**Solar-powered weeding robot for vegetable beds**

**Who needs it and why**
- Vegetable growers who weed crop rows by hand and may not use herbicide.
- An integrator fits each robot to one grower's farm, and adds sensors and brackets there without drilling or welding.

**What it does**
- Drives itself along one crop row, finds weeds and removes them one by one, from seedlings to rooted stems.
- Covers a zone 250 mm long and 300 mm wide, centred on the row, at each stop, down to 25 mm below the soil.
- Carries a tool payload of 2 kg.

**Site**
- Wheel tracks are 860 mm apart, centre to centre.
- The crop is up to 300 mm high and 550 mm wide.
- Slopes reach 15° on soft soil.
- It turns round within a circle 5 m across.
- It stands outdoors all season, in dust and rain.

**Power and pace**
- Works 16 hours a day at an average draw of 45 W, on sunlight alone. The site gives 5 peak sun hours a day.
- Must also get through a 16-hour day from a full charge.
- Travels at 0.8 m/s.

**Size and mass**
- At most 1.35 m long, 1.25 m wide and 1.2 m high, for the farm's trailer.
- At most 90 kg.

**Safety and service**
- Farm hands walk beside it without protective gear.
- Emergency stops to ISO 13850, within reach at the front and at the rear.
- A wheel can be changed in the field with hand tools, without opening an electrical box.

**Making it**
- 20 robots a year.
- The maker is a small machine-building shop. It has no budget for moulds or dies made for this product, and two fitters assemble with hand tools.

# The design

**What the soil and the slope ask of the wheels**

I budget 80 kg, so each of four wheels carries 80 × 9.81 / 4 = 196 N. For a bump I take three times that, about 600 N. For a tyre sliding into a furrow's wall I take 200 N sideways.

On a 15° slope gravity pulls back with 785 × sin 15° = 203 N. Soft soil adds about 0.2 × 785 = 157 N, so the robot needs 360 N of push. A hub motor rated at 15 N m on a 143 mm tyre radius gives 105 N:

- Two driven wheels give 210 N and fail.
- Four give 420 N and pass.
- Four on a rigid frame fail when a rut lifts one, since three give only 315 N.

So all four wheels are driven and sprung. At 60 rpm the robot travels at 0.9 m/s. A spring-applied 4 N m brake behind the 5:1 gearing holds 20 N m at each wheel, and the slope asks for 7.3 N m.

**Turning without tearing up the bed**

Skid steering needs no steering gear. But dragging the tyres sideways takes about 0.7 × 785 × 0.315 = 173 N m, or 201 N a side across the 860 mm track. With rolling drag that is 280 N, and a side has 210 N. I steer the two front wheels instead.

With the inner wheel at 35° and a 630 mm wheelbase, the roof's outer corner sweeps a circle of 4.2 m. Each stem stands over its wheel's middle, so only tyre scrub resists it: about 0.7 × 196 × 0.05 = 7 N m. The worm gear motor gives 20 N m and locks itself. Two 32004 taper roller bearings carry the stem, and a pin in a curved groove stops it 5° past the driven range.

**Legs that keep the crop clear**

A through axle would sweep the crop, so each wheel has its own swing leg in line with its track. It pivots 402 mm above the ground on a 10 mm shoulder screw in bronze bushes. A 140 mm coil-over shock stands between leg and strut. At the rear it must carry (196 − 44) × 291 / 205 = 216 N, where 44 N is the wheel's own weight. The spring, of 4 mm wire with 9 coils, gives 16 N/mm × 13 mm = 208 N at its fitted length.

Side load is the harder case. 200 N at the ground bends the frame, 600 mm higher, with 120 N m. Each strut is therefore clamped to its top bar between two plates, and 8 mm steel gussets lead the load from the outriggers into the cross rails. Two dowels in each leg's shoe keep it from slipping.

**A frame that the integrator can add to**

A welded tube frame would be stiff and cheap in parts, but every added bracket would need drilling. Slotted 30 mm aluminium profile takes a nut anywhere along its length. It is sawn, drilled and tapped, and joined with plates and bought connectors, which suits 20 robots a year.

**How much roof the day needs**

The day takes 16 × 45 = 720 Wh. With a quarter lost on the way, one 120 W panel yields 120 × 5 × 0.75 = 450 Wh, and two yield 900 Wh. Two panels make a roof of 1160 × 1116 mm, inside the trailer's limits. The battery holds 25.2 V × 40 Ah = 1008 Wh, so a day without sun uses 71% of it.

**Reaching each weed**

An arm hung from the rear rail would reach 0.4 m. With 2 kg of payload and about 1.5 kg of tools it would hold 3.5 × 9.81 × 0.4 = 14 N m all day, out of a 45 W average. A three-axis stage lets its rails carry that weight.

It travels 300 mm lengthwise, 350 mm across and 400 mm down. Belt motors of 0.55 N m on pulleys of 6.37 mm radius give 86 N at peak. The lengthwise axis has one on each side, since a single belt would skew the bridge.

A 20 N push at the lowered jaws acts 0.63 m below the cross beam. Two rails 40 mm apart turn that into about 315 N, against 3.72 kN for a guide block. The beam is solid 20 × 60 bar, as the ram twists it.

The lift raises about 4.5 kg, or 44 N, and its screw drive is rated at 150 N. Its 0.5 N m brake holds the ram when power is cut, as 44 N on the screw's 10 mm lead turns it with only 0.07 N m.

**Two tools for two sizes of weed**

Jaws easily miss or crush a seedling, and a small laser is slow on a thick stem, so the ram carries both. One actuator pulls a collar that swings three jaws. At 350 N each jaw gets 117 N × 21 / 62 = 40 N at its tip, before friction. Tines sweep the stem to the middle and barbs hold it.

The 10 W, 450 nm beam would endanger eyes. A steel skirt with a foam lip hangs 20 mm below the shut jaws and closes on the soil first. A switch must see the skirt pushed up before the diode's driver can run. A key, a tilt switch and the tool board's output lie in series in a separate enable line.

**Making twenty a year without moulds**

- Sheet parts are laser-cut, and a few are folded. Threads and fitted holes are made afterwards.
- Forks are milled from 25 mm 6061 plate of their own thickness, so their faces need no cut.
- Plastic parts with belt teeth, hooks or hollow forms are sintered from PA12 powder.
- Jaws, tines and torque plates are hardened 420 steel, against soil and edge pressure.
- Hub motors, shocks, guide rails, boxes, panels and steering drives are bought. The shocks' springs are coiled for this robot's weight.

**Cables, stops and service**

Both drive sides, the tools and the computer draw 2 × 14.3 + 7 + 1 = 37 A continuously, and more for seconds, behind a 50 A fuse. With all drives at their peak it would be 2 × 28 + 7 + 1 = 64 A, over the pack's 60 A protection board, so the drives' software must cap the sum. Each stop button opens both ends of the coils of two relays in series. Energy chains follow the tool axes. Each wheel's lead ends in a plug pair on its leg, so a wheel comes off with two axle nuts, two screws and two cable ties.

**Order of assembly**

Lower frame, upper frame, side frames with their drive boxes, then legs built on the bench, and the wheels. The camera traverse and tool stage follow, then battery, deck boxes and hood. The roof comes next, on four feet with star knobs, and the cables and box lids come last.

**Check against the brief**

- Size: met, 1216 × 1116 × 1061 mm with antenna and corner caps; to be checked again with the bumpers folded.
- Mass: 80 kg is a budget; to be weighed with bumpers and guards.
- Tracks: met, 860 mm.
- Crop height: met on firm ground. 350 mm is clear under the skirt, and about 317 mm with the springs fully closed. Tyres that sink deeper than 17 mm use up that margin; to be tested on soft soil.
- Crop width: met. At least 615 mm is clear between the front tyres at equal 35° lock.
- Weeding zone: met by the jaws, 300 × 350 mm and 30 mm deep. Missed by the beam, which sits 60 mm to the left and leaves the right-hand 45 mm of the zone to the jaws. The carriage has only 22 mm to the right before it meets the power box, so the beam must move to the ram's right side and the carriage run 25 mm further to the left. There its holder would cut 4 mm into the block under the lead screw, so both have to be reshaped, and room beside the cross motor has to be checked.
- Payload of 2 kg: met by the lift; the barbs' hold on tough stems is to be tested.
- Following the row and finding weeds: to be tested. One camera looks ahead, and one looks down and travels 560 mm across the bed.
- Speed: met, 0.9 m/s.
- Slope: met for the brakes, and for the motors' push with all four wheels on the ground. Soft soil must also grip with 360 / (785 × cos 15°) = 0.47 of the load; that is to be measured, and a deeper tread chosen if it falls short. The springs let a wheel drop only about 15 mm, so a deeper rut calls on the motors' 30 N m peak. Tipping is estimated at 28° fore and aft; to be tested.
- Turning circle: met, 4.2 m.
- 16 hours and solar supply: met at 45 W; the real average draw is to be tested.
- Dust and rain: missed. Boxes and motors are sealed, and the guide blocks have end seals, as their rails stand open under the roof. The plugs of the battery and the solar charger and the lead screw stand open there too. The plugs need rubber boots, whose fit has to be worked out. The screw's nut needs wipers, and as it runs right up to the lift's stops, their room has to be worked out too. The whole robot is then to be tested.
- Stops: met for reach and height, missed for colour. The front one is 986 mm up. Under the rear rail the rear one would sit at 557 mm, below the 600 mm that ISO 13850 recommends, so it stands on the rear left roof post at 780 mm, 217 mm in from the roof's edge. Its bracket is bare aluminium and must be painted yellow, the background that ISO 13850 wants. The stop circuit's performance level, at least PL c, has to be worked out.
- Safety beside the robot: missed. The beam's enclosure must prove itself on uneven soil, and there is no bumper or guard round the moving tools. Bumpers at both ends, clear of the crop, must open the stop circuit; their depth has to be worked out from the stopping distance. Down a 15° slope that is at least 80 × 0.9² / (2 × (4 × 20 / 0.143 − 203)) = 0.091 m plus the brakes' delay, and the length limit leaves 67 mm an end, so they must fold up for the trailer. Guards between the wheels, and round the stage up to the roof, must keep hands off the tools and the carriage.
- Additions without drilling, wheel change, and no moulds or dies: met.
- 20 a year: the processes suit it; shop hours are not costed.
- Assembly with hand tools: met for the screwed joints. The force that presses in stems, bearings and dowels has to be worked out, and a hand press chosen for it.

Two more weak spots stay open. The wheel brakes have no hand release, so a robot with a flat battery must be charged before it is moved; the hub motors must be ordered with one. The antenna sits below the roof's top, which screens the low sky to the rear; a taller mount must lift it clear, and the height limit leaves 139 mm for that.

The model that follows doesn't have the beam's move, the plugs' boots, the nut's wipers, the bumpers, the guards, the yellow stop bracket, the brakes' hand release or the taller antenna mount yet. The robot's release waits for all of them, and for proof of the beam's enclosure and of the stop circuit's performance level.

design.py (build123d, millimetres) builds the pieces and their assembly, and ends with product, the parts list, where each made piece names the folder of its shop programs. Part 1 of 5:

FILE: design.py
"""Solar weeding rover: four sprung hub-motor wheels, front steering, a three-axis tool stage under a solar roof.

+x points to the rear (battery end), +y to the right. Sizes first, then the pieces, then how they are fitted and wired.
"""

import math
from collections import defaultdict
from contextlib import contextmanager

from build123d import *


# ---------------------------------------------------------------- sizes

CLEAR = {3: 3.4, 4: 4.5, 5: 5.5, 6: 6.6, 8: 9}  # clearance holes, ISO 273 medium
PITCH = {3: 0.5, 4: 0.7, 5: 0.8, 6: 1, 8: 1.25}
SINK, SPACER_BORE = 2.24, 5.2  # an ISO 10642 head is SINK times its thread across
PLATE_T, THICK_T, HEAVY_T, FOLD_T, COVER_T = 4, 5, 8, 2, 1.5  # sheet gauges; the inside bend radius is one thickness
DOWEL_D, DOWEL_L, DOWEL_PLAY = 6, 16, 0.05

# Slotted profiles, slot 8 and slot 6: opening, lip, cavity width, cavity wall depth, floor width, slot depth, core hole
BIG, SMALL = 30, 20
SLOT = {BIG: (8.2, 2.1, 16.5, 5, 8.6, 9, 6.8), SMALL: (6.2, 1.6, 11, 3.4, 5.6, 6.1, 4.2)}
HAMMER = {BIG: (16, 7.8, 4.2, 1.8, 1.6), SMALL: (10, 5.8, 3.1, 1, 1.3)}  # length, width, thickness, bevel, neck
CORE_TAP, NUT_BAR_END = 22, 7
HALF = BIG / 2

# Chassis: rail centre lines
END_X, SIDE_Y, UPPER_Z, LOWER_Z = 325, 340, 635, 600
DECK_Z, BELLY_Z, BAY_Y = UPPER_Z + HALF, LOWER_Z - HALF, SIDE_Y - HALF
MIDDLE_X, TIE_Y = -137, 344
CUBE_BORE, CUBE_WALL, CUBE_CAP_D = 17, 3.5, 23
CORNER_PLATE_Y = 160
CORNER_SCREWS = [(174 + 45 * k, z) for z, n in ((UPPER_Z, 4), (LOWER_Z, 3)) for k in range(n)]
TIE_SCREWS = [(MIDDLE_X, BAY_Y - 15), (MIDDLE_X, BAY_Y - 40), (MIDDLE_X, SIDE_Y), (MIDDLE_X - 40, SIDE_Y)]

# Side frames
TRACK_Y, WHEEL_X = 430, 315
FRAME_TIP_X, OUTRIGGER_ANGLE = 250, 30
STRUT_ANGLE, STRUT_Z, STRUT_FROM, STRUT_TO = 30, 436, 25, 252  # stations along a strut, from where the two centre lines cross
APEX_SCREWS, STRUT_SCREWS, BAR_SCREWS = (38, 62, 86), (185, 214, 243), (155, 180, 205)
END_PLATE_FROM, INNER_NECK = 143, (188, 231)
PIVOT_X, PIVOT_Z, PIVOT_D, BUSH_D = 24, 402, 10, 12

# Legs
LEG_TILT = 12
LEG_H, ROOT_W, ROOT_L, ROOT_GAP_X, ROOT_SCREWS = 40, 27.6, 85, 20, (42, 72)
LEG_RAIL_FROM, LEG_RAIL_SHORT = 27, 22
SHOE_WALL, SHOE_L, SHOE_SCREWS, SHOE_GRID = 11, 80, (29, 72), (16, 20)
SHOE_DOWEL_Y, SHOE_DOWEL_IN, SHOE_DOWEL_HOLE, FORK_DOWEL_HOLE = 14.5, 6.5, 8, 11  # two dowels take the tyre's side load
EAR_W, EAR_GAP, EAR_H, EAR_R, EAR_SCREWS, EAR_BACK = 25, 14.4, 16, 10, (17, 30), 59
SHOCK_L, SHOCK_DROOP, SHOCK_BUMP, SHOCK_EYE_D = 140, 11, 22, 8
SPRING_WIRE, SPRING_D, SPRING_COILS, SPRING_FREE, SPRING_L, SPRING_FROM = 4, 30, 9, 89, 76, 36

# Wheels and forks; heights from the axle
TYRE_R, TYRE_W, KNOB_H, KNOB_ROWS, BEAD_R, BEAD_Y = 143, 96, 8, 16, 70, 36
BEAD_STRETCH = 2  # the tyre's beads are this much under the rim's radius
HUB_R, RIM_SCREW_R, RIM_SCREWS, HUB_RATIO = 56, 61.5, 6, 5
AXLE_D, AXLE_FLATS, AXLE_END, AXLE_SEAT_D, JOURNAL_D = 12, 10, 82, 12.1, 17
HUB_BOSS, HUB_BEARING, HUB_BEARING_D, BOOT_L, BOOT_TILT, VALVE_Y = 49, (38, 45), 30, 26, 25, 22
TORQUE_ARM, TORQUE_PLAY, FORK_STEP = 19, 0.1, 28  # from the axle to the torque plate's screw
FORK_T, FORK_OUT, FORK_IN, FORK_SEAT, FORK_TOE, FORK_R = 25, 75, 59, 69, 16, 45
CROWN_LOW, CROWN_TOP, FORK_TAP = 160, 178, 16

# Steering; heights from the top of the fork's crown
HEAD_FRONT, HEAD_BACK, HEAD_W, HEAD_LOW, HEAD_TOP = 30, 38, 66, 2, 49
STEM_D, STEM_FOOT_D, STEM_COLLAR_D, STEM_DRIVE_D, STEM_FLATS, STEM_TOP, STEM_PIN_D = 20, 16, 35, 14, 11, 84.5, 6
STEM_FLATS_L, STEM_FLATS_PLAY, STEM_SHOULDER_D, MAGNET_SEAT_D, MAGNET_SEAT = 27.5, 0.1, 27, 6.1, 1.5
STEM_FIT = 0.04  # the foot's interference, and the play in the worm wheel
PIN_FIT, RING_FIT, CONE_FIT = 0.03, 0.03, 0.02  # holes for pins and outer rings are under size; the lower cone is tight, the upper slides
TAPER_D, TAPER_W, TAPER_LOW, TAPER_HIGH = 42, 15, 7, 41  # bearing 32004
LOCK_R, LOCK_ANGLE, LOCK_PIN_D, STEER_RANGE = 27, 39, 6, 35
WORM_H, WORM_OFFSET, WORM_WHEEL_D, WORM_BACK, WORM_END, WORM_SOCKET, ENCODER_PITCH = 36, 30, 50, 41, 130, 121, 38
COVER_TOP, COVER_END, COVER_SCREW_Z, COVER_SCREW_PITCH = 99, 108, 24, 40
HEAD_TAP, COVER_TAP, HEAD_WAIST_D, LOCK_GROOVE_W, LOCK_GROOVE = 12, 8, 37, 7, 5
COVER_MIDDLE = (WORM_BACK + 1 - HEAD_FRONT) / 2

# Roof
PANEL_W, PANEL_L, PANEL_H, PANEL_Z, PANEL_CAP, PANEL_HOLE_X = 578, 1114, 30, 1030, 32, 276
PANEL_X, STRIP_W, STRIP_GAP, JUNCTION_Y = PANEL_W / 2 + 1, 183, 3.5, 400
POST_Y, BRACE_Z, BEARER_L = 270, 838, 1156
FOOT_T, FOOT_IN, FOOT_OUT, KNOB_IN, FOOT_DOWEL = 8, 86, 14, 66, 46
GUSSET, GUSSET_HOLE, GUSSET_T = 28, 18, 3
RIM_GROOVES = (5, 23)
ANTENNA_AT, STATION_AT, STATION_SIZE, STATION_PITCH = (-618, 305), (-560, 210), (40, 90, 40), 50  # on the front bracket
FRONT_BRACKET_SCREWS = [(x, POST_Y) for x in (-545, -510)]

# Boxes, battery and hood
BOX_L, BOX_W, BOX_H, BOX_WALL, LID_H, BOX_EAR = 170, 80, 42, 3, 13, 94
LID_SEAL, LID_GROOVE, LID_SQUEEZE, LID_SINK, INSERT_L, GASKET_T = (0.8, 2.2), 1.4, 0.6, 4, 9, 4
LID_GRID, BOARD_GRID, BOARD_SIZE, BOARD_Z, BOARD_T = (160, 70), (128, 48), (148, 58), 13, 1.6
DECK_BOX_X, SIDE_BOX_Y = 195, 405
HANGER_LEGS, HANGER_W = (40, 50), 16
GLAND_Z, GLAND_L, END_GLAND_Y = 21, 25, -10
POWER_GLANDS, TOOL_GLANDS, DRIVE_GLANDS = (-60, -33, -9, 14, 37, 60), (-51, -17, 17, 51), (-13, 13)
KEY_D, KEY_DEPTH, BEAM_KEY, MAIN_KEY, KEY_RECESS = 12, 20, (-14, 30), (160, 21), 1
BATTERY_X, BATTERY_W, BATTERY_WALL, BATTERY_TRAY_T, BATTERY_LUG_T, BATTERY_HOOK = END_X, 84, 3, 10, 7, 4
BATTERY_SEAL_Z, BATTERY_SEAL_GAP, BATTERY_SEAL_W, BATTERY_SCREW_Z = 4, 2.55, 3.7, 3.5
BATTERY_SIDE = [(-146, 0), (178, 0), (178, 42, 14), (98, 134, 30), (-108, 134, 30), (-146, 98, 30)]  # y, height, corner radius
BATTERY_SCREWS, BATTERY_BOLTS = [(side * x, y) for x, y in ((29, -136), (10, 168)) for side in (-1, 1)], (-90, 120)
BATTERY_SOCKET_X, BATTERY_SOCKETS = 25, {"Battery socket": (-110, 11, 22), "Charge socket": (-77, 8, 16)}  # y, width and length
HOOD_X, HOOD_Y, HOOD_L, HOOD_H, HOOD_DEPTH, HOOD_BOLTS = 338, 45, 262, 74, 62, (-100, 100)
UNIT_Y, UNIT_L, UNIT_H, UNIT_TOP, UNIT_GRID = 62, 116, 62, 8, (96, 48)  # computer and charger, side by side in the hood
STOP_X, STOP_Y, STOP_Z, STOP_DROP, STOP_T = 343, -232, 780, 28, 3  # the stop button, beside the rear left post

# Tool stage; u and v are x and y from the carriage plate's front face and the ram's middle
STAGE_X, STAGE_Y = 20, -90
X_FROM, X_TRAVEL, Y_TRAVEL, Z_TRAVEL = -80, 300, 350, 400
GUIDE_H, BLOCK_L, BLOCK_GRID, GUIDE_PITCH = 13, 45.4, 20, 25  # miniature profile rail, size 12, long block
X_GUIDE_L, Y_GUIDE_L, Z_GUIDE_L = 406, 482, 500
BEAM_U, BEAM_Z, BEAM_H, GUIDE_V, Y_BLOCK_V, Z_BLOCKS = 28, 602, 60, SMALL / 2, 43, (547, 597)
X_BLOCKS, Y_RAILS = (-86, -26), (BEAM_Z - 20, BEAM_Z + 20)  # two blocks a side and two cross rails take the ram's leverage as pairs of forces
X_GUIDE_MIDDLE = X_FROM + BEAM_U + (X_TRAVEL + sum(X_BLOCKS)) / 2
BEAM_SCREW, BEAM_DOWEL, BEAM_DOWEL_HOLE, BEAM_DOWEL_SEAT_D, BUFFER_R = 10, 23, 13, 6.1, 7.5
BEAM_END = BAY_Y - GUIDE_H - THICK_T
NEMA17, NEMA17_GRID, NEMA17_PILOT, NEMA17_L = 42, 31, 22, 62
NEMA23, NEMA23_GRID, NEMA23_PILOT, NEMA23_L = 56, 47.14, 38.1, 90
PULLEY_TEETH, BELT_PITCH, BELT_W, BELT_OUT = 20, 2, 6, 17.5  # GT2; BELT_OUT: from the motor's face to the belt's middle
PULLEY_R = PULLEY_TEETH * BELT_PITCH / (2 * math.pi)
X_MOTOR_X, X_IDLER_X, Y_MOTOR_Y, BELT_DROP = 282, -100, 272, 48
X_BELT_Z, Y_BELT_Z, X_CLAMP_Z, Y_CLAMP_V, CLAMP_PITCH = LOWER_Z - BELT_DROP, 544, 571, -45, 22
X_SWITCH, Y_SWITCH, Z_SWITCH, SWITCH_L = (-36, 18), (36, -15), (25, 903), 50
RAM_U, RAM_Z, SCREW_V, LEAD = -23, 522, 52, 10
MAST_V, MAST_FROM, MAST_TO, MAST_SCREWS = 93, 620, 926, (640, 780)
NUT_Z, NUT_ANGLE, NUT_SCREWS, NUT_PCD, NUT_BORE, NUT_W = 910, 50, (18, 38), 20, 14.2, 24
TAIL_Z, TAIL_H, TAIL_BORE, TAIL_BEARING_D, TAIL_BEARING_W, TAIL_TAP, TAIL_FIT = 478, 12, 15, 19, 6, 7, 0.01
CHAIN_R, CHAIN_W, CHAIN_H, CHAIN_WALL, CHAIN_END, CHAIN_SLOT = 35, 18, 15, 2, 24, 6.4
X_CHAIN_Y, X_CHAIN_Z, X_CHAIN_FIXED, X_CHAIN_BEND = -312, 450, 205, -24
Y_CHAIN_FIXED, Y_CHAIN_V, Y_CHAIN_BEND = -10, 22, 90
Z_CHAIN_V, Z_CHAIN_FIXED, Z_CHAIN_MOVING, Z_CHAIN_BEND = -SMALL - CHAIN_H / 2, 735, 640, 965
Y_CHAIN_Z, CHAIN_SPACER, CHAIN_SCREWS = BEAM_Z + (BEAM_H + CHAIN_H) / 2, 15, [(-6, 0), (6, 0)]
BRANCH_D, CLAMP_NUT = 4.6, CHAIN_W / 2 - CHAIN_WALL
ANCHOR_SCREWS = [(side * 7, -(SMALL + CHAIN_H) / 2) for side in (-1, 1)]

# Gripper and beam head; heights from the floor, radii from the ram's axis
TOOL_Z, PALM_Z, PALM_T, PALM_R, SPACER_V = RAM_Z - THICK_T, 467, 6, 44, 30
JAW_R, JAW_Z, JAW_L, JAW_T, JAW_LEVER, JAW_SWING, LINK_L, LINK_T, COLLAR_T = 36, 432, 62, 4, 22, 14, 16, 2, 8
JAW_PLAY, JAW_TIP_R, JAW_BEVEL, JAW_LAND, BARB_PITCH, BARB = 0.25, 0.35, 1.5, 25, 3.3, 1.4
TINE_T, TINE_L, TINE_SWEEP, TINE_HEIGHTS = 3, 34, 15, (12, 19.5)  # heights over the jaw's tip
TINE_NOTCH, TINE_SEAT = (8.5, 4.2), (14, 3.15)  # how far each reaches from the ram's axis, and its width
JAW_POST_Y, JAW_POST_T = JAW_T / 2 + JAW_PLAY, 8
LINK_R = JAW_R - JAW_LEVER * math.cos(math.radians(JAW_SWING))
GRIP_STROKE = 2 * JAW_LEVER * math.sin(math.radians(JAW_SWING))
COLLAR_Z = JAW_Z + GRIP_STROKE / 2 + LINK_L
LASER_W, LASER_H, LASER_Z, LASER_NOSE_D, LASER_NOSE_L, LASER_GRID, FAN_H = 40, 75, 497, 16, 12, (20, 30), 10
BEAM_AT = (-SMALL / 2 - PLATE_T - LASER_W / 2, -60)
SKIRT_D, SKIRT_L, SKIRT_BORE, SKIRT_GUIDE_D, SKIRT_GUIDE, SKIRT_PLAY = 30, 82, 27.5, 25, 30, 0.3
SHROUD_D, SHROUD_RIM_D, SHROUD_RIM, SHROUD_L = SKIRT_GUIDE_D - SKIRT_PLAY, SKIRT_BORE - SKIRT_PLAY, 3, 90
SKIRT_LIFT = SHROUD_L - SHROUD_RIM - SKIRT_GUIDE
LIP_D, LIP_T, LIP_GRIP = 42, 12, 4  # the lip hangs 20 below the jaws' tips
GROUND_SWITCH_Z = LASER_Z - SKIRT_LIFT + 9

# Camera traverse
SCAN_RAILS, SCAN_FROM, SCAN_TO, SCAN_Z = (-268, -222), -355, 340, DECK_Z + SMALL / 2
SCAN_MOTOR_Y, SCAN_IDLER_Y, SCAN_BELT_Z, SCAN_FOOT = -378, 354, 672.5, 22
TENSIONER_FROM, TAKE_UP, SLIDER_L, SLIDER_TOP, SLIDER_PLAY = 305, 4, 70, 684, 0.35
USB_D, CLIP_R, CLIP_SCREW = 5.5, 4.3, 10
PAIR_D, PAIR_CLIP_R, PAIR_CLIP_SCREW, PAIR_STATION = 21.2, 12, 19, 105  # the wheel's plug pair on the leg
POD_X, POD_Y, POD_D, POD_H, POD_TOP, POD_SCREW_R, LAMP_Y = -178, -265, 46, 84, 678, 19, 34

# Electrics: amps without end, and the nets on each kind of socket from pin 1
VOLTS, WHEEL_AMPS, BRAKE_AMPS, STEERING_AMPS, TOOL_AMPS, LOGIC_AMPS = 25.2, 6, 0.3, 1.7, 7, 1
SIDE_AMPS = round(2 * (WHEEL_AMPS + BRAKE_AMPS) + STEERING_AMPS, 1)
BATTERY_AMPS = math.ceil(2 * SIDE_AMPS + TOOL_AMPS + LOGIC_AMPS)
BUS = ["+24V", "GND", "CANH", "CANL"]
COMPUTER_PINS = ["LOGIC_24V", "GND", "CANH", "CANL", "LIVE", "WELDED"]
REAR_STOP_PINS = ["HOLD", "LOOP_A", "COIL_B", "LOOP_B"]
FRONT_STOP_PINS = ["LOOP_A", "COIL_A", "LOOP_B", "RETURN", "LOGIC_24V", "START"]
KEY_PINS, HUB_PINS = ["KEY_IN", "KEY_OUT"], ["HUB_24V", "GND", "VBUS", "D-", "D+", "USB_GND"]
STEERING_PINS = ["+5V", "GND", "ANGLE", "STEER_2", None, "STEER_1"]
WHEEL_SOCKET_X, STEERING_SOCKET_X, BRANCH_SOCKET_Y, MINI_FIT_PEG, MICRO_FIT_PEG = 50, 54, 12, 6.6, 4.6  # mouths, and the pegs behind them
BUSH_Y, BUSH_W, BUSH_H = 9, 10, 6  # the screw bushes for the battery's lugs
BRANCHES = {"BRIDGE": 4, "STAGE": 4, "CAMERA": 2}  # the tool board's outputs and their fuses

X, Y, Z = Vector(1, 0, 0), Vector(0, 1, 0), Vector(0, 0, 1)
SIDES = (-1, 1)
CORNERS = [(sx, sy) for sx in SIDES for sy in SIDES]
ON_FLOOR = (Align.CENTER, Align.CENTER, Align.MIN)
CUT = Mode.SUBTRACT


def sin(angle):
    return math.sin(math.radians(angle))


def cos(angle):
    return math.cos(math.radians(angle))


def tan(angle):
    return math.tan(math.radians(angle))


def grid(across, along, x=0, y=0):
    return [(x + i * across / 2, y + j * along / 2) for i, j in CORNERS]


def wheel_pins(wheel):
    return ["+5V", f"{wheel}_HALL1", f"{wheel}_HALL2", f"{wheel}_HALL3", "GND", f"{wheel}_U", "BRAKE_24V", f"{wheel}_V", "BRAKE", f"{wheel}_W"]


def branch_pins(branch):
    return [f"{branch}_24V", "GND", "CANH", "CANL", "BEAM_ENABLE" if branch == "STAGE" else None, None]


def on_strut(station, above=0):
    """x and z of a point along the rear strut."""
    return station * cos(STRUT_ANGLE) - above * sin(STRUT_ANGLE), STRUT_Z + station * sin(STRUT_ANGLE) + above * cos(STRUT_ANGLE)


def on_outrigger(y, outward=0):
    """x and y of a point of the rear right outrigger, measured from its centre line."""
    return FRAME_TIP_X + (TRACK_Y + HALF - y) * tan(OUTRIGGER_ANGLE) + (outward - HALF) / cos(OUTRIGGER_ANGLE), y


def leg_length(sx):
    """From the pivot to the shoe's end face, which meets the rear fork or the steering head."""
    return (WHEEL_X - PIVOT_X - (FORK_T / 2 if sx > 0 else HEAD_BACK)) / cos(LEG_TILT)


def shoe_height(sx):
    return PIVOT_Z - leg_length(sx) * sin(LEG_TILT)


BOARD_SCREWS = grid(*BOARD_GRID)
DRIVE_BOARD_SCREWS = [(x, max(y, 2)) for x, y in BOARD_SCREWS] + [(0, -BOARD_GRID[1] / 2)]  # clear of the wheels' plugs
FORK_SCREWS = [(-FORK_T / 2, y, z) for y, z in grid(*SHOE_GRID, 0, shoe_height(1) - TYRE_R)]
HEAD_SCREWS = [(HEAD_BACK, y, z) for y, z in grid(*SHOE_GRID, 0, shoe_height(-1) - TYRE_R - CROWN_TOP)]
FORK_DOWELS = [(-FORK_T / 2, side * SHOE_DOWEL_Y, shoe_height(1) - TYRE_R) for side in SIDES]
HEAD_DOWELS = [(HEAD_BACK, side * SHOE_DOWEL_Y, shoe_height(-1) - TYRE_R - CROWN_TOP) for side in SIDES]
WORM_SCREWS = grid(38, 54, -4)  # clear of the worm and its wheel
COVER_SCREWS = [(x, y, COVER_SCREW_Z) for x, y in grid(COVER_SCREW_PITCH, HEAD_W, COVER_MIDDLE)]
CHEEK_SCREWS = [(-s * cos(LEG_TILT), LEG_H / 2, s * sin(LEG_TILT)) for s in SHOE_SCREWS]
TOP_BAR_END = on_outrigger(TRACK_Y, -HALF)[0]
END_PLATE_SCREWS = [(x, LOWER_Z) for x in BAR_SCREWS] + [on_strut(s) for s in STRUT_SCREWS]
UPPER_GUSSET_SCREWS = [(175, TRACK_Y), (205, TRACK_Y), on_outrigger(408)]
LOWER_GUSSET_SCREWS = [(END_X, 285), (END_X, 310), (295, SIDE_Y), (268, SIDE_Y), on_outrigger(372), on_outrigger(402), (190, TRACK_Y)]

# ---------------------------------------------------------------- features that many pieces share


def outline(corners):
    """A sketch through corners (x, y) or (x, y, radius)."""
    points = [c[:2] for c in corners]
    clockwise = sum(a[0] * b[1] - a[1] * b[0] for a, b in zip(points, points[1:] + points[:1])) < 0
    with BuildSketch(mode=Mode.PRIVATE) as shape:
        Polygon(*(points[::-1] if clockwise else points), align=None)
        for x, y, radius in (c for c in corners if len(c) == 3):
            fillet(shape.vertices().sort_by_distance((x, y, 0))[0], radius)
    return shape.sketch


def oblong(x0, x1, y0, y1, radius=0):
    return [(x, y, radius) if radius else (x, y) for x, y in ((x0, y0), (x1, y0), (x1, y1), (x0, y1))]


def prism(corners, start, end, plane=Plane.XY):
    """An outline on a plane, extruded along the plane's normal from start to end."""
    sketch = outline(corners)
    with BuildPart(mode=Mode.PRIVATE) as body:
        extrude(plane.offset(start) * sketch, amount=end - start, dir=plane.z_dir)
    return body.part


def slab(x0, x1, y0, y1, z0, z1, radius=0):
    return prism(oblong(x0, x1, y0, y1, radius), z0, z1)


def rod(d, start, way, length):
    return Solid.make_cylinder(d / 2, length, Plane(Vector(start), z_dir=way))


def rods(d, points, z0, z1):
    return [rod(d, (x, y, z0), Z, z1 - z0) for x, y in points]


def turned(corners):
    """A half section of (radius, z) corners, revolved about z."""
    sketch = outline(corners)
    with BuildPart(mode=Mode.PRIVATE) as body:
        revolve(Plane.XZ * sketch, Axis.Z)
    return body.part


def ring(bore, outside, z0, z1):
    return turned(oblong(bore / 2, outside / 2, z0, z1))


def hexagon(flats, z0, z1):
    return prism([(flats / 2 / cos(30) * cos(a), flats / 2 / cos(30) * sin(a)) for a in range(0, 360, 60)], z0, z1)


def plate(corners, thickness, holes):
    """Flat sheet on z = 0; holes is {diameter: centres}."""
    with BuildPart(mode=Mode.PRIVATE) as sheet:
        extrude(outline(corners), amount=thickness, dir=Z)
        for d, centres in holes.items():
            with Locations(*centres):
                Hole(d / 2)
    return sheet.part


def slots(width, play, centres, thickness):
    """Slotted holes along x, to cut from a sheet."""
    with BuildPart(mode=Mode.PRIVATE) as cutters:
        with BuildSketch():
            with Locations(*centres):
                SlotCenterToCenter(play, width)
        extrude(amount=thickness)
    return cutters.part


def angle_bar(first, second, width):
    """Sawn from angle: the heel runs along z, the legs along x and y."""
    return prism([(0, 0), (first, 0), (first, THICK_T), (THICK_T, THICK_T), (THICK_T, second), (0, second)], -width / 2, width / 2)


def flange(start, end, height, t):
    """A square upward bend and its flange on a sheet's edge; the sheet lies left of start to end, the flange's outside 2 t beyond it."""
    along = Vector(end) - Vector(start)
    with BuildPart(mode=Mode.PRIVATE) as fold:
        with BuildSketch(Plane(Vector(start), x_dir=along.cross(Z), z_dir=-along)):
            with BuildLine():
                CenterArc((0, 2 * t), 2 * t, -90, 90)
                Polyline((2 * t, 2 * t), (2 * t, height), (t, height), (t, 2 * t))
                CenterArc((0, 2 * t), t, -90, 90)
                Line((0, t), (0, 0))
            make_face()
        extrude(amount=along.length, dir=along.normalized())
    return fold.part


def profile_section(size, cells=1):
    """Slotted profile, cells wide along x."""
    opening, lip, cavity, wall, floor, depth, core = SLOT[size]
    side = [(opening / 2, 0), (opening / 2, lip), (cavity / 2, lip), (cavity / 2, wall), (floor / 2, depth)]
    slot = outline([(u, size / 2 - v) for u, v in side] + [(-u, size / 2 - v) for u, v in side[::-1]])
    hollow = outline([(-2.6, 8.2), (-2.6, 6.3), (-6.1, 2.8), (-6.1, -2.8), (-2.6, -6.3), (-2.6, -8.2),
                      (2.6, -8.2), (2.6, -6.3), (6.1, -2.8), (6.1, 2.8), (2.6, 6.3), (2.6, 8.2)])
    with BuildSketch(mode=Mode.PRIVATE) as section:
        RectangleRounded(size * cells, size, 2 if size == BIG else 1.5)
        for k in range(cells):
            centre = ((k - (cells - 1) / 2) * size, 0)
            with Locations(centre):
                Circle(core / 2, mode=CUT)
            for turn in [0, 180] + [90] * (k == 0) + [270] * (k == cells - 1):
                add(Location(centre, turn) * slot, mode=CUT)
        if size == BIG:
            with GridLocations(23, 23, 2, 2):
                Circle(1.7, mode=CUT)
        if cells == 2:
            add(hollow, mode=CUT)
    return section.sketch


def profile(size, length, cells=1, tap=0):
    """A length of profile along z from 0, its cores tapped at both ends if asked."""
    with BuildPart(mode=Mode.PRIVATE) as bar:
        extrude(profile_section(size, cells), amount=length, dir=Z)
        if tap:
            cores = [((k - (cells - 1) / 2) * size, 0) for k in range(cells)]
            add(rods(tap, cores, 0, CORE_TAP) + rods(tap, cores, length - CORE_TAP, length), mode=CUT)
    return bar.part


def mitred(length, start, end):
    """30 mm profile along z, its ends cut at these angles through z = 0 and z = length."""
    with BuildPart(mode=Mode.PRIVATE) as bar:
        extrude(Plane.XY.offset(-BIG) * profile_section(BIG), amount=length + 2 * BIG, dir=Z)
        cuts = [(-BIG, -BIG * tan(start)), (BIG, BIG * tan(start)), (BIG, length + BIG * tan(end)), (-BIG, length - BIG * tan(end))]
        add(prism(cuts, -BIG, BIG, Plane.XZ), mode=Mode.INTERSECT)
    return bar.part


# ---------------------------------------------------------------- standard parts

BUTTON_HEAD = {3: (5.7, 1.65, 2), 4: (7.6, 2.2, 2.5), 5: (9.5, 2.75, 3), 6: (10.5, 3.3, 4), 8: (14, 4.4, 5)}  # diameter, height, key
CAP_HEAD = {3: (5.5, 3, 2.5), 4: (7, 4, 3), 5: (8.5, 5, 4), 6: (10, 6, 5)}
SHOULDER = {4: (3, 3.8, 7, 3, 2), 5: (4, 6, 9, 4, 2.5), 8: (6, 11, 13, 5.5, 4), 10: (8, 13, 16, 7, 5)}  # thread, its length, head, height, key
WASHER = {4: (4.3, 9, 0.8), 6: (6.4, 12, 1.6)}
BONDED_WASHER = {3: (3.1, 6.4, 1)}
LOCK_NUT = {5: (8, 4.7, 6.2), 6: (10, 5.2, 7), 8: (13, 6.8, 9.2)}


def make_button_screw(d, length):
    head, height, key = BUTTON_HEAD[d]
    with BuildPart() as screw:
        with BuildSketch(Plane.XZ):
            with BuildLine():
                Polyline((0.7 * key, height), (0, height), (0, -length), (d / 2, -length), (d / 2, 0), (head / 2, 0), (head / 2, 0.15 * height))
                RadiusArc((0.7 * key, height), (head / 2, 0.15 * height), 0.6 * head)
            make_face()
        revolve(axis=Axis.Z)
        add(hexagon(key, 0.4 * height, height), mode=CUT)
    return screw.part


def make_cap_screw(d, length):
    head, height, key = CAP_HEAD[d]
    with BuildPart() as screw:
        add(turned([(0, -length), (d / 2, -length), (d / 2, 0), (head / 2, 0), (head / 2, height), (0, height)]))
        add(hexagon(key, 0.45 * height, height), mode=CUT)
    return screw.part


def make_countersunk_screw(d, length):
    with BuildPart() as screw:
        add(turned([(0, -length), (d / 2, -length), (d / 2, -0.62 * d), (SINK * d / 2, 0), (0, 0)]))
        add(hexagon(0.6 * d, -0.4 * d, 0), mode=CUT)
    return screw.part


def make_shoulder_screw(d, length):
    """Head on z = 0; the shoulder runs 0.04 under size."""
    thread, tail, head, height, key = SHOULDER[d]
    r = d / 2 - 0.02
    with BuildPart() as screw:
        add(turned([(0, -length - tail), (thread / 2, -length - tail), (thread / 2, -length), (r, -length), (r, 0), (head / 2, 0), (head / 2, height), (0, height)]))
        add(hexagon(key, 0.4 * height, height), mode=CUT)
    return screw.part


def make_tapping_screw(length):
    with BuildPart() as screw:
        add(turned([(0, -length), (0.3, -length), (1.45, 2.3 - length), (1.45, 0), (2.75, 0), (2.75, 1.4), (1.8, 2.4), (0, 2.4)]))
        add([slab(-1.4, 1.4, -0.3, 0.3, 1.1, 2.4), slab(-0.3, 0.3, -1.4, 1.4, 1.1, 2.4)], mode=CUT)
    return screw.part


def make_set_screw():
    with BuildPart() as screw:
        add(rod(3, (0, 0, 0), -Z, 4))
        add(hexagon(1.5, -2, 0), mode=CUT)
    return screw.part


def plain_nut(d, flats, height):
    with BuildPart(mode=Mode.PRIVATE) as nut:
        add(hexagon(flats, 0, height))
        Hole(d / 2)
    return nut.part


def make_nut():
    return plain_nut(3, 5.5, 2.4)


def make_washer(d):
    bore, outside, thickness = WASHER[d]
    return ring(bore, outside, 0, thickness)


def make_bonded_washer(d):
    bore, outside, thickness = BONDED_WASHER[d]
    return ring(bore, outside, 0, thickness)


def make_lock_nut(d):
    flats, height, total = LOCK_NUT[d]
    with BuildPart() as nut:
        add(hexagon(flats, 0, height))
        Cylinder(0.46 * flats, total, align=ON_FLOOR)
        Hole(d / 2)
    return nut.part


def make_hammer_nut(size, d):
    """Its shoulders bear under the slot's lips on z = 0; the slot runs along x."""
    length, width, thick, bevel, neck = HAMMER[size]
    a, b, r = width / 2, length / 2, 0.45 * width
    with BuildPart() as nut:
        add(prism([(-b, 0), (-b, bevel - thick), (bevel - b, -thick), (b - bevel, -thick), (b, bevel - thick), (b, 0)], -a, a, Plane.YZ))
        add(prism([(-a, -b, r), (a, -b), (a, b, r), (-a, b)], -thick, 0), mode=Mode.INTERSECT)
        add(prism([(-a, -a, r), (a, -a), (a, a, r), (-a, a)], 0, neck))
        Hole(d / 2)
    return nut.part


def row(count, pitch):
    return [((k - (count - 1) / 2) * pitch, 0) for k in range(count)]


def make_nut_bar(size, d, count, pitch):
    """A long slot nut along x, with the hammer nut's section."""
    length, width, thick, bevel, neck = HAMMER[size]
    half = [(width / 2, neck), (width / 2, 0), (length / 2, 0), (length / 2, bevel - thick), (length / 2 - bevel, -thick)]
    end = (count - 1) * pitch / 2 + NUT_BAR_END
    with BuildPart() as bar:
        add(prism(half + [(-y, z) for y, z in half[::-1]], -end, end, Plane.YZ))
        with Locations(*row(count, pitch)):
            Hole(d / 2)
    return bar.part


def make_buffer(d):
    """Rubber end stop with a stud."""
    return turned([(0, -d), (d / 2, -d), (d / 2, 0), (BUFFER_R, 0), (BUFFER_R, 10, 1), (0, 10)])


def make_dowel_pin():
    r, lead, ease = DOWEL_D / 2, 1.2, 0.3
    return turned([(0, 0), (r - ease, 0), (r, lead), (r, DOWEL_L - lead), (r - ease, DOWEL_L), (0, DOWEL_L)])


def make_cable_gland(bore):
    with BuildPart() as gland:
        add(turned([(0, -8), (8, -8), (8, 0), (7.6, 0), (7.6, 6), (10.3, 6), (10.3, 19), (7.6, GLAND_L), (0, GLAND_L)]))
        add([hexagon(19, 0, 3.5), hexagon(19, 7, 15)])
        Hole(bore / 2)
    return gland.part


def make_gland_nut():
    return plain_nut(16, 19, 4)


# ---------------------------------------------------------------- chassis and side frames


def make_cross_rail():
    return profile(BIG, 2 * BAY_Y, tap=8)


def make_side_rail():
    return profile(BIG, 2 * (END_X - HALF), tap=8)


def make_outrigger():
    return mitred((TRACK_Y - SIDE_Y) / cos(OUTRIGGER_ANGLE), -OUTRIGGER_ANGLE, -OUTRIGGER_ANGLE)


def make_top_bar():
    with BuildPart() as bar:
        add(mitred(2 * TOP_BAR_END, OUTRIGGER_ANGLE, -OUTRIGGER_ANGLE))
        add([rod(CLEAR[6], (-HALF, 0, TOP_BAR_END + side * x), X, BIG) for side in SIDES for x in BAR_SCREWS], mode=CUT)
    return bar.part


def make_strut():
    with BuildPart() as strut:
        add(profile(BIG, STRUT_TO - STRUT_FROM))
        add([rod(CLEAR[6], (-HALF, 0, s - STRUT_FROM), X, BIG) for s in STRUT_SCREWS], mode=CUT)
    return strut.part


def make_cube_connector():
    """Open toward +x, +y and +z; the screws leave by the three other faces."""
    with BuildPart() as cube:
        Box(BIG, BIG, BIG)
        chamfer(cube.edges(), 1)
        for way in (X, Y, Z):
            add([rod(CLEAR[8], way * HALF, -way, BIG), rod(CUBE_BORE, way * HALF, -way, BIG - CUBE_WALL), rod(CUBE_CAP_D, way * HALF, -way, 2)], mode=CUT)
    return cube.part


def make_cube_cap():
    plug, rim = CUBE_BORE / 2 + 0.04, CUBE_CAP_D / 2 - 0.3
    return turned([(0, -2), (7, -2), (7, -5), (plug, -5), (plug, -2), (rim, -2), (rim, 0), (10, 0.6), (0, 0.6)])


def make_corner_plate():
    return plate(oblong(CORNER_PLATE_Y, BAY_Y, BELLY_Z, DECK_Z, 3), PLATE_T, {CLEAR[6]: CORNER_SCREWS})


def make_tie_plate():
    back, front, out = MIDDLE_X + HALF, MIDDLE_X - 52, SIDE_Y + HALF
    return plate([(back, out, 3), (front, out, 3), (front, BAY_Y, 3), (back - BIG, BAY_Y - 52, 3), (back, BAY_Y - 52, 3)], PLATE_T, {CLEAR[6]: TIE_SCREWS})


def make_lower_gusset():
    """Steel, as it carries the wheel's weight and side load from the outrigger into the cross rail"""
    out, rear, notch, neck = TRACK_Y + HALF, END_X + HALF + 2 * PLATE_T, TRACK_Y - HALF + 0.5, INNER_NECK[1] + 3
    corners = [(END_X - HALF - 5, 266, 3), (rear, 266, 3), (rear, SIDE_Y + HALF, 3), (*on_outrigger(SIDE_Y + HALF, HALF), 12), (*on_outrigger(out - 0.5, HALF), 3),
               (176, out - 0.5, 3), (176, notch, 3), (neck, notch, 2), (neck, 350, 10), (256, BAY_Y, 3), (END_X - HALF - 5, BAY_Y, 1)]
    return plate(corners, HEAVY_T, {CLEAR[6]: LOWER_GUSSET_SCREWS, 8: [(END_X - 12, TIE_Y)]})  # the last hole takes a cable tie


def make_upper_gusset_a():
    """Lies upside down on the top bar, its flange down the outrigger's outer face."""
    out, inner, edge = TRACK_Y + HALF, 392, HALF - FOLD_T
    with BuildPart() as gusset:
        add(plate([(160, out - BIG, 3), (*on_outrigger(inner, -HALF), 3), on_outrigger(inner, edge), on_outrigger(out - 3, edge), (160, out - 3, 3)],
                  FOLD_T, {CLEAR[6]: UPPER_GUSSET_SCREWS}))
        add(flange(on_outrigger(inner, edge), on_outrigger(out - 3, edge), BIG, FOLD_T))
    return gusset.part


def make_upper_gusset_b():
    with BuildPart() as gusset:
        mirror(make_upper_gusset_a(), Plane.YZ)
    return gusset.part


def strut_edge(x, side):
    """x and z of a point on the strut's upper or lower edge."""
    return x, STRUT_Z + side * HALF / cos(STRUT_ANGLE) + x * tan(STRUT_ANGLE)


def end_plate_outline(crotch, back, top, radius):
    arm = STRUT_SCREWS[0] - 13
    return [(END_PLATE_FROM, top, 2), (END_PLATE_FROM, BELLY_Z, 2), *crotch, (*on_strut(arm, HALF), 2), (*on_strut(arm, -HALF), 2),
            (*strut_edge(back, -1), 1.5 * radius), (back, top, radius)]


def make_end_plate():
    crotch = (BELLY_Z - strut_edge(0, 1)[1]) / tan(STRUT_ANGLE)
    return plate(end_plate_outline([(crotch, BELLY_Z, 6)], FRAME_TIP_X, LOWER_Z + HALF, 20), THICK_T, {CLEAR[6]: END_PLATE_SCREWS})


def make_inner_end_plate():
    """The end plate's screws run through bar and strut into it, so that the pair takes the wheels' side load"""
    crotch, back = INNER_NECK
    return plate(end_plate_outline([(crotch, BELLY_Z, 6), (*strut_edge(crotch, 1), 6)], back, LOWER_Z + HALF - 1, 4), HEAVY_T, {6: END_PLATE_SCREWS})


def make_apex_plate():
    arm, neck = APEX_SCREWS[-1] + 13, PIVOT_X + LEG_H / 2
    half = [(neck, PIVOT_Z - LEG_H / 2, 18), (*strut_edge(neck, -1), 10), (*on_strut(arm, -HALF), 2), (*on_strut(arm, HALF), 2)]
    corners = half + [(0, STRUT_Z + HALF / cos(STRUT_ANGLE), 40)] + [(-x, z, r) for x, z, r in half[::-1]]
    screws = [(side * x, z) for side in SIDES for x, z in map(on_strut, APEX_SCREWS)]
    return plate(corners, THICK_T, {CLEAR[6]: screws, PIVOT_D: [(side * PIVOT_X, PIVOT_Z) for side in SIDES]})


# ---------------------------------------------------------------- legs and shocks


def make_front_leg_rail():
    return profile(BIG, round(leg_length(-1)) - LEG_RAIL_FROM - LEG_RAIL_SHORT)


def make_rear_leg_rail():
    return profile(BIG, round(leg_length(1)) - LEG_RAIL_FROM - LEG_RAIL_SHORT)


def make_leg_root():
    """The pivot runs along y; two tongues take the leg's rail along x."""
    h = LEG_H / 2
    with BuildPart() as root:
        add(prism([(-h, -h, h - 1), (ROOT_L, -h), (ROOT_L, -HALF), (ROOT_GAP_X, -HALF, 6.5), (ROOT_GAP_X, HALF, 6.5), (ROOT_L, HALF), (ROOT_L, h), (-h, h, h - 1)],
                  -ROOT_W / 2, ROOT_W / 2, Plane.XZ))
        add(rod(BUSH_D, (0, -HALF, 0), Y, BIG), mode=CUT)
        add(rods(CLEAR[6], [(x, 0) for x in ROOT_SCREWS], -h, h), mode=CUT)
    return root.part


def make_pivot_bush():
    r = BUSH_D / 2 + 0.02
    return turned([(PIVOT_D / 2, -11), (r, -11), (r, 0), (9, 0), (9, 1), (PIVOT_D / 2, 1)])


def make_leg_shoe():
    """Its upright end face lies on x = 0; the cheeks rise with the leg toward -x."""
    h, rise = LEG_H / 2, SHOE_L * tan(LEG_TILT)
    with BuildPart() as shoe:
        add(prism([(0, -h), (0, h), (-SHOE_L, rise + h - 3, 3), (-SHOE_L, rise - h + 3, 3)], -h, h, Plane.XZ))
        add(slab(-SHOE_L, -SHOE_WALL, -HALF, HALF, -LEG_H, LEG_H), mode=CUT)
        add([rod(CLEAR[6], seat, -Y, LEG_H) for seat in CHEEK_SCREWS], mode=CUT)
        add([rod(CLEAR[6], (0, y, z), -X, SHOE_WALL) for y, z in grid(*SHOE_GRID)], mode=CUT)
        add([rod(DOWEL_D + DOWEL_PLAY, (0, side * SHOE_DOWEL_Y, 0), -X, SHOE_DOWEL_HOLE) for side in SIDES], mode=CUT)
    return shoe.part


def make_shock_bracket():
    tail, top = EAR_SCREWS[-1] + 7, EAR_H + EAR_R
    with BuildPart() as bracket:
        add(prism([(-EAR_R, 0), (tail, 0), (tail, THICK_T), (EAR_R, THICK_T), (EAR_R, top, EAR_R - 1), (-EAR_R, top, EAR_R - 1)], -EAR_W / 2, EAR_W / 2, Plane.XZ))
        add(slab(-EAR_R, EAR_R, -EAR_GAP / 2, EAR_GAP / 2, THICK_T, top), mode=CUT)
        add([rod(SHOCK_EYE_D, (0, -EAR_W / 2, EAR_H), Y, EAR_W)] + rods(CLEAR[6], [(x, 0) for x in EAR_SCREWS], 0, THICK_T), mode=CUT)
    return bracket.part


def shock_half(section, eye_z):
    """The shock runs along z from its upper eye."""
    with BuildPart(mode=Mode.PRIVATE) as half:
        add([turned(section), rod(16, (0, -7, eye_z), Y, 14)])
        add(rod(SHOCK_EYE_D + 0.02, (0, -7, eye_z), Y, 14), mode=CUT)
    return half.part


def make_shock_body():
    return shock_half([(0, 0), (6, 0), (6, 16), (8.5, 16), (8.5, 84), (4.05, 84), (4.05, 80), (6.5, 80), (6.5, 22), (0, 22)], 0)


def make_shock_rod():
    back = 80 - SHOCK_DROOP
    return shock_half([(0, back - 8), (6.45, back - 8), (6.45, back), (4, back), (4, 126), (6, 126), (6, SHOCK_L), (0, SHOCK_L)], SHOCK_L)


def make_shock_collar():
    return turned([(8.5, 17), (11.5, 17), (12, 24), (15.5, 26), (15.5, SPRING_FROM), (8.5, SPRING_FROM)])


def make_shock_seat():
    """Slotted, so that it slips over the rod behind the spring."""
    z = SPRING_FROM + SPRING_L
    with BuildPart() as seat:
        add(turned([(4, z), (15, z), (15, z + 6), (9, z + 14), (4, z + 14)]))
        add(slab(-15, 0, -4, 4, z, z + 14), mode=CUT)
    return seat.part


def make_shock_bumper():
    return ring(8, 16, 84 + SHOCK_BUMP, SPRING_FROM + SPRING_L)


def make_shock_spring():
    return ring(SPRING_D - 2 * SPRING_WIRE, SPRING_D, 0, SPRING_L)


# ---------------------------------------------------------------- forks and steering


def fork(crown):
    """The axle runs along y through the origin; crown: further corners along the top edge."""
    half = [(FORK_IN, CROWN_LOW, FORK_R - FORK_OUT + FORK_IN), (FORK_IN, -FORK_TOE), (FORK_SEAT, -FORK_TOE), (FORK_SEAT, FORK_STEP, 7),
            (FORK_OUT, FORK_STEP + 8), (FORK_OUT, CROWN_TOP, FORK_R)]
    with BuildPart(mode=Mode.PRIVATE) as yoke:
        add(prism(half + crown + [(-c[0], *c[1:]) for c in half[::-1]], -FORK_T / 2, FORK_T / 2, Plane.YZ))
        add(slab(-AXLE_FLATS / 2, AXLE_FLATS / 2, -FORK_OUT, FORK_OUT, -FORK_TOE, 0), mode=CUT)  # dropouts for a hub motor axle, M12 with 10 mm flats
        add(rod(AXLE_SEAT_D, (0, -FORK_OUT, 0), Y, 2 * FORK_OUT), mode=CUT)  # a round seat, so that the flats cannot prise the prongs
        add(rod(5, (0, -FORK_OUT, TORQUE_ARM), Y, 2 * FORK_OUT), mode=CUT)
    return yoke.part


def make_rear_fork():
    h, middle = LEG_H / 2, shoe_height(1) - TYRE_R
    with BuildPart() as yoke:
        add(fork([(h, CROWN_TOP, 7), (h, middle + h), (-h, middle + h), (-h, CROWN_TOP, 7)]))
        add([rod(6, seat, X, FORK_TAP) for seat in FORK_SCREWS], mode=CUT)
        add([rod(DOWEL_D - PIN_FIT, seat, X, FORK_DOWEL_HOLE) for seat in FORK_DOWELS], mode=CUT)
    return yoke.part


def make_front_fork():
    with BuildPart() as yoke:
        add(fork([]))
        add(rods(STEM_FOOT_D, [(0, 0)], CROWN_LOW, CROWN_TOP) + rods(LOCK_PIN_D - PIN_FIT, [(0, LOCK_R)], CROWN_LOW, CROWN_TOP), mode=CUT)
        add(Pos(0, 0, CROWN_TOP) * turned([(0, 0), (STEM_FOOT_D / 2 + 0.5, 0), (0, -STEM_FOOT_D / 2 - 0.5)]), mode=CUT)
        add(rod(STEM_PIN_D - PIN_FIT, (-FORK_T / 2, 0, (CROWN_LOW + CROWN_TOP) / 2), X, FORK_T), mode=CUT)
    return yoke.part


def make_torque_plate():
    """Keyed on the axle's flats and screwed to the fork: takes the motor's reaction, and keeps the wheel in its dropouts."""
    w = FORK_T / 2 - 1
    with BuildPart() as arm:
        add(plate([(-w, -w, w - 1), (w, -w, w - 1), (w, 6, 10), (6, TORQUE_ARM + 6.5, 5), (-6, TORQUE_ARM + 6.5, 5), (-w, 6, 10)], THICK_T, {SPACER_BORE: [(0, TORQUE_ARM)]}))
        with BuildSketch():
            Circle(AXLE_D / 2 + TORQUE_PLAY)
            Rectangle(AXLE_FLATS + TORQUE_PLAY, 2 * AXLE_D, mode=Mode.INTERSECT)
        extrude(amount=THICK_T, mode=CUT)
    return arm.part


def stem_steps():
    """Diameter and height of the stem's corners, from its top down to the crown."""
    drive, loose, tight, middle = STEM_DRIVE_D - STEM_FIT, STEM_D - CONE_FIT, STEM_D + CONE_FIT, (TAPER_LOW + TAPER_HIGH) / 2
    return [(drive - 1, STEM_TOP), (drive, STEM_TOP - 0.5), (drive, HEAD_TOP - 1), (loose - 2, HEAD_TOP - 1), (loose, HEAD_TOP - 2), (loose, middle), (tight, middle - 1),
            (tight, TAPER_LOW), (STEM_SHOULDER_D, TAPER_LOW), (STEM_COLLAR_D - 2, TAPER_LOW - 0.5), (STEM_COLLAR_D, TAPER_LOW - 2), (STEM_COLLAR_D, 0)]


def make_steering_stem():
    """Pressed and pinned into the crown; thread M20 x 1 above the upper bearing; two flats for the worm wheel; a seat for the encoder's magnet."""
    low, foot, r = CROWN_LOW - CROWN_TOP, (STEM_FOOT_D + STEM_FIT) / 2, STEM_D / 2
    with BuildPart() as stem:
        add(turned([(0, STEM_TOP)] + [(d / 2, z) for d, z in stem_steps()] + [(foot, 0), (foot, low + 0.5), (foot - 0.5, low), (0, low)]))
        add([slab(side * (STEM_FLATS - STEM_FLATS_PLAY) / 2, side * r, -r, r, STEM_TOP - STEM_FLATS_L, STEM_TOP) for side in SIDES], mode=CUT)
        add([rod(STEM_PIN_D, (-r, 0, low / 2), X, STEM_D), rod(MAGNET_SEAT_D, (0, 0, STEM_TOP), -Z, MAGNET_SEAT)], mode=CUT)
    return stem.part


def make_steering_head():
    """The stem's axis is z; the leg's shoe meets the +x face."""
    seat_low, seat_high = TAPER_LOW + TAPER_W, TAPER_HIGH - TAPER_W
    r = (TAPER_D - RING_FIT) / 2
    with BuildPart() as head:
        add(slab(-HEAD_FRONT, HEAD_BACK, -HEAD_W / 2, HEAD_W / 2, HEAD_LOW, HEAD_TOP, 3))
        add(turned([(0, HEAD_LOW), (r + 0.5, HEAD_LOW), (r, HEAD_LOW + 0.5), (r, seat_low), (HEAD_WAIST_D / 2, seat_low), (HEAD_WAIST_D / 2, seat_high), (r, seat_high),
                    (r, HEAD_TOP - 0.5), (r + 0.5, HEAD_TOP), (0, HEAD_TOP)]), mode=CUT)
        with BuildSketch(Plane.XY.offset(HEAD_LOW)):  # the lock pin meets this groove's ends 5 degrees past the driven range
            with BuildLine(mode=Mode.PRIVATE):
                sweep_line = CenterArc((0, 0), LOCK_R, 90 - LOCK_ANGLE, 2 * LOCK_ANGLE)
            SlotArc(sweep_line, LOCK_GROOVE_W)
        extrude(amount=LOCK_GROOVE, dir=Z, mode=CUT)
        add(rods(5, WORM_SCREWS, HEAD_TOP - HEAD_TAP, HEAD_TOP), mode=CUT)
        add([rod(6, seat, -X, HEAD_TAP) for seat in HEAD_SCREWS], mode=CUT)
        add([rod(DOWEL_D - PIN_FIT, seat, -X, FORK_DOWEL_HOLE) for seat in HEAD_DOWELS], mode=CUT)
        add([rod(4, seat, (0, -seat[1], 0), COVER_TAP) for seat in COVER_SCREWS], mode=CUT)
    return head.part


def make_stem_bearing_cone():
    return turned([(STEM_D / 2, 0), (15, 0), (19.4, 3), (16.4, TAPER_W - 0.5), (13, TAPER_W), (STEM_D / 2, TAPER_W)])


def make_stem_bearing_cup():
    return turned([(19.45, 3), (TAPER_D / 2, 3), (TAPER_D / 2, TAPER_W), (16.45, TAPER_W), (16.45, TAPER_W - 0.5)])


def make_stem_seal():
    lip, rim = STEM_COLLAR_D / 2 - 0.4, TAPER_D / 2 + 0.2
    return turned([(lip, 0), (rim, 0), (rim, 4), (19.8, 4), (19.8, 1.2), (18.8, 1.2), (18.8, 2.4), (lip, 2.4)])


def make_stem_nut():
    with BuildPart() as nut:
        add(ring(STEM_D, 32, 0, 6))
        with PolarLocations(16, 4):
            Box(4, 4, 6, align=ON_FLOOR, mode=CUT)
    return nut.part


def make_stem_pin():
    return ring(0, STEM_PIN_D, 0, 24)


def make_lock_pin():
    return ring(0, LOCK_PIN_D, 0, 16)


def make_encoder_magnet():
    return ring(0, 6, 0, 3)


def make_steering_gearbox():
    """Worm stage 40:1, module 1.2. Alike on both faces, so that it is turned over for the other side; the motor points along +y."""
    h, w = WORM_H / 2, HEAD_W / 2 - 1
    with BuildPart() as box:
        add(slab(1 - HEAD_FRONT, WORM_BACK, -w, w, -h, h, 4))
        add([ring(0, 22.1, -h, h), ring(0, WORM_WHEEL_D + 1, -7, 7), rod(16, (WORM_OFFSET, 3 - w, 0), Y, 2 * w - 6)], mode=CUT)
        add(rods(CLEAR[5], WORM_SCREWS, -h, h), mode=CUT)
        add([rod(3, (0, y, z), (0, 0, -z), 8) for y, z in grid(ENCODER_PITCH, WORM_H)], mode=CUT)
    return box.part

def make_steering_motor():
    """Planetary stage, motor and connection cap, with the M8 inlet toward +x and the encoder's M5 socket opposite."""
    start, r = HEAD_W / 2 - 1, WORM_H / 2
    with BuildPart() as motor:
        add(rod(WORM_H, (WORM_OFFSET, start, 0), Y, WORM_END - start))
        fillet(motor.edges().sort_by(Axis.Y)[-1], 2)
        add([Pos(WORM_OFFSET, y) * Rot(90, 0, 0) * ring(WORM_H - 1, WORM_H + 1, 0, 0.6) for y in (start + 30, 2 * WORM_SOCKET - WORM_END)], mode=CUT)
        add([rod(d, (WORM_OFFSET, WORM_SOCKET, 0), X * side, r + 2) for side, d in zip(SIDES, (7, 11))])
    return motor.part


def make_steering_worm_wheel():
    h = WORM_H / 2 - 1
    with BuildPart() as wheel:
        add([ring(0, 22, -h, h), ring(0, WORM_WHEEL_D, -6.9, 6.9)])
        Hole(STEM_DRIVE_D / 2)
        add([slab(side * STEM_FLATS / 2, side * 8, -5, 5, -8, h) for side in SIDES])
    return wheel.part


def make_steering_encoder():
    with BuildPart() as encoder:
        add(plate(oblong(-6, 6, -24, 24, 5), 2, {CLEAR[3]: [(0, side * ENCODER_PITCH / 2) for side in SIDES]}))
        Cylinder(14, 9, align=ON_FLOOR)
        Cylinder(8, 2.5, align=ON_FLOOR, mode=CUT)
    return encoder.part


def make_steering_cover():
    """Drawn upside down: the roof on z = 0, the motor's side toward +y."""
    t = COVER_T
    w, out, inner = HEAD_FRONT + COVER_MIDDLE - t, t - HEAD_W / 2, HEAD_W / 2 - 2
    skirt = COVER_TOP - HEAD_TOP - 0.5
    with BuildPart() as cover:
        add(plate([(-w, out), (w, out), (w, inner), (w - 3, inner), (w - 3, COVER_END, 8), (3 - w, COVER_END, 8), (3 - w, inner), (-w, inner)], t, {}))
        add([flange((1 - w, out), (w - 1, out), COVER_TOP - COVER_SCREW_Z + 8, t), flange((w, out + 1), (w, inner), skirt, t), flange((-w, inner), (-w, out + 1), skirt, t)])
        add([rod(CLEAR[4], (side * COVER_SCREW_PITCH / 2, out, COVER_TOP - COVER_SCREW_Z), -Y, 2 * t) for side in SIDES], mode=CUT)
    return cover.part


# ---------------------------------------------------------------- motor wheel, axle along z


def rim_half(side, web):
    return turned([(r, side * z) for r, z in [(HUB_R, 0), (BEAD_R, 0), (BEAD_R, BEAD_Y), (79, BEAD_Y), (79, BEAD_Y + 3), (69, BEAD_Y + 3), (67, BEAD_Y), (67, web), (HUB_R, web)]])


def rim_screws():
    return [(RIM_SCREW_R * cos(360 * k / RIM_SCREWS), RIM_SCREW_R * sin(360 * k / RIM_SCREWS)) for k in range(RIM_SCREWS)]


def hub_end(side):
    """A side wall with its boss, bearing seat and seal seat."""
    return turned([(r, side * z) for r, z in [(10, 35), (HUB_R, 35), (HUB_R, 38), (50, 41), (24, 43), (21, HUB_BOSS),
                                              (HUB_BEARING_D / 2, HUB_BOSS), (HUB_BEARING_D / 2, HUB_BEARING[0]), (10, HUB_BEARING[0])]])


def make_hub_shell():
    with BuildPart() as shell:
        add([ring(104, 2 * HUB_R, -35, 35), hub_end(-1), rim_half(-1, 7)])
        add(rods(5, rim_screws(), -7, 0), mode=CUT)
    return shell.part


def make_hub_cover():
    return hub_end(1)


def make_rim_ring():
    with BuildPart() as rim:
        add(rim_half(1, 4))
        Hole(HUB_R + 0.1)
        add(rods(CLEAR[5], rim_screws(), 0, 4), mode=CUT)
        add(rod(8, (0, -HUB_R, VALVE_Y), -Y, BEAD_R - HUB_R), mode=CUT)
    return rim.part


def make_tyre_valve():
    """An angled stem, which looks out between the rim and the hub."""
    with BuildPart() as valve:
        add([rod(8, (0, 0.2 - BEAD_R, VALVE_Y), Y, 12), rod(6, (0, -RIM_SCREW_R, VALVE_Y), Z, 16), rod(8, (0, -RIM_SCREW_R, VALVE_Y + 16), Z, 9)])
    return valve.part


def make_hub_axle():
    """Solid where the flats take the torque; the cores leave under the -z bearing, inside the fork."""
    with BuildPart() as axle:
        Cylinder(AXLE_D / 2, 2 * AXLE_END)
        add([slab(i * (AXLE_FLATS / 2 - 0.05), i * AXLE_D, -AXLE_D, AXLE_D, j * FORK_IN, j * AXLE_END) for i, j in CORNERS], mode=CUT)
        add([ring(0, JOURNAL_D, side * HUB_BEARING[0], side * FORK_IN) for side in SIDES])
    return axle.part


def make_hub_boot():
    """Moulded over the loose cores where they turn out of the axle; the cable's jacket begins in its spout, and leaves straight along -y."""
    z0, z1 = 0.5 - FORK_IN, -HUB_BOSS - 0.5
    with BuildPart() as boot:
        add([ring(JOURNAL_D, HUB_BEARING_D + 4, z0, z1), rod(8.6, (0, -JOURNAL_D + 4, (z0 + z1) / 2), -Y, BOOT_L - JOURNAL_D + 4)])
    return boot.part


def make_hub_stator():
    with BuildPart() as stator:
        add(turned([(6, -12), (12, -12), (12, -5), (26, -5), (26, -12), (44, -12), (44, 6), (26, 6), (26, -1), (12, -1), (12, 6), (6, 6)]))
        with PolarLocations(39, 18):
            Box(12, 3, 30, mode=CUT)
    return stator.part


def make_hub_rotor():
    """Magnet drum with the brake's disc on one side and the sun wheel on the other."""
    return turned([(20, -17), (49, -17), (49, 12), (9.4, 12), (9.4, 27), (6.05, 27), (6.05, 6.2), (10, 6.2), (10, 9), (44.5, 9), (44.5, -15), (20, -15)])


def make_hub_planet_carrier():
    with BuildPart() as carrier:
        add(ring(AXLE_D, 76, 27.2, 33))
        planets = [(28.5 * cos(a), 28.5 * sin(a)) for a in (0, 120, 240)]
        add(rods(37.8, planets, 14, 26) + rods(8, planets, 26, 28))
    return carrier.part


def make_hub_ring_gear():
    return ring(95.2, 104, 13, 26)


def make_hub_brake():
    return turned([(6, -34), (43, -34), (43, -17.2), (22, -17.2), (22, -26), (6, -26)])


def make_hub_bearing_inner():
    return ring(JOURNAL_D, 19.9, *HUB_BEARING)


def make_hub_bearing_outer():
    return ring(20, HUB_BEARING_D, *HUB_BEARING)


def make_hub_seal():
    return ring(JOURNAL_D - 1.2, HUB_BEARING_D + 0.3, HUB_BEARING[1] + 0.5, HUB_BOSS)
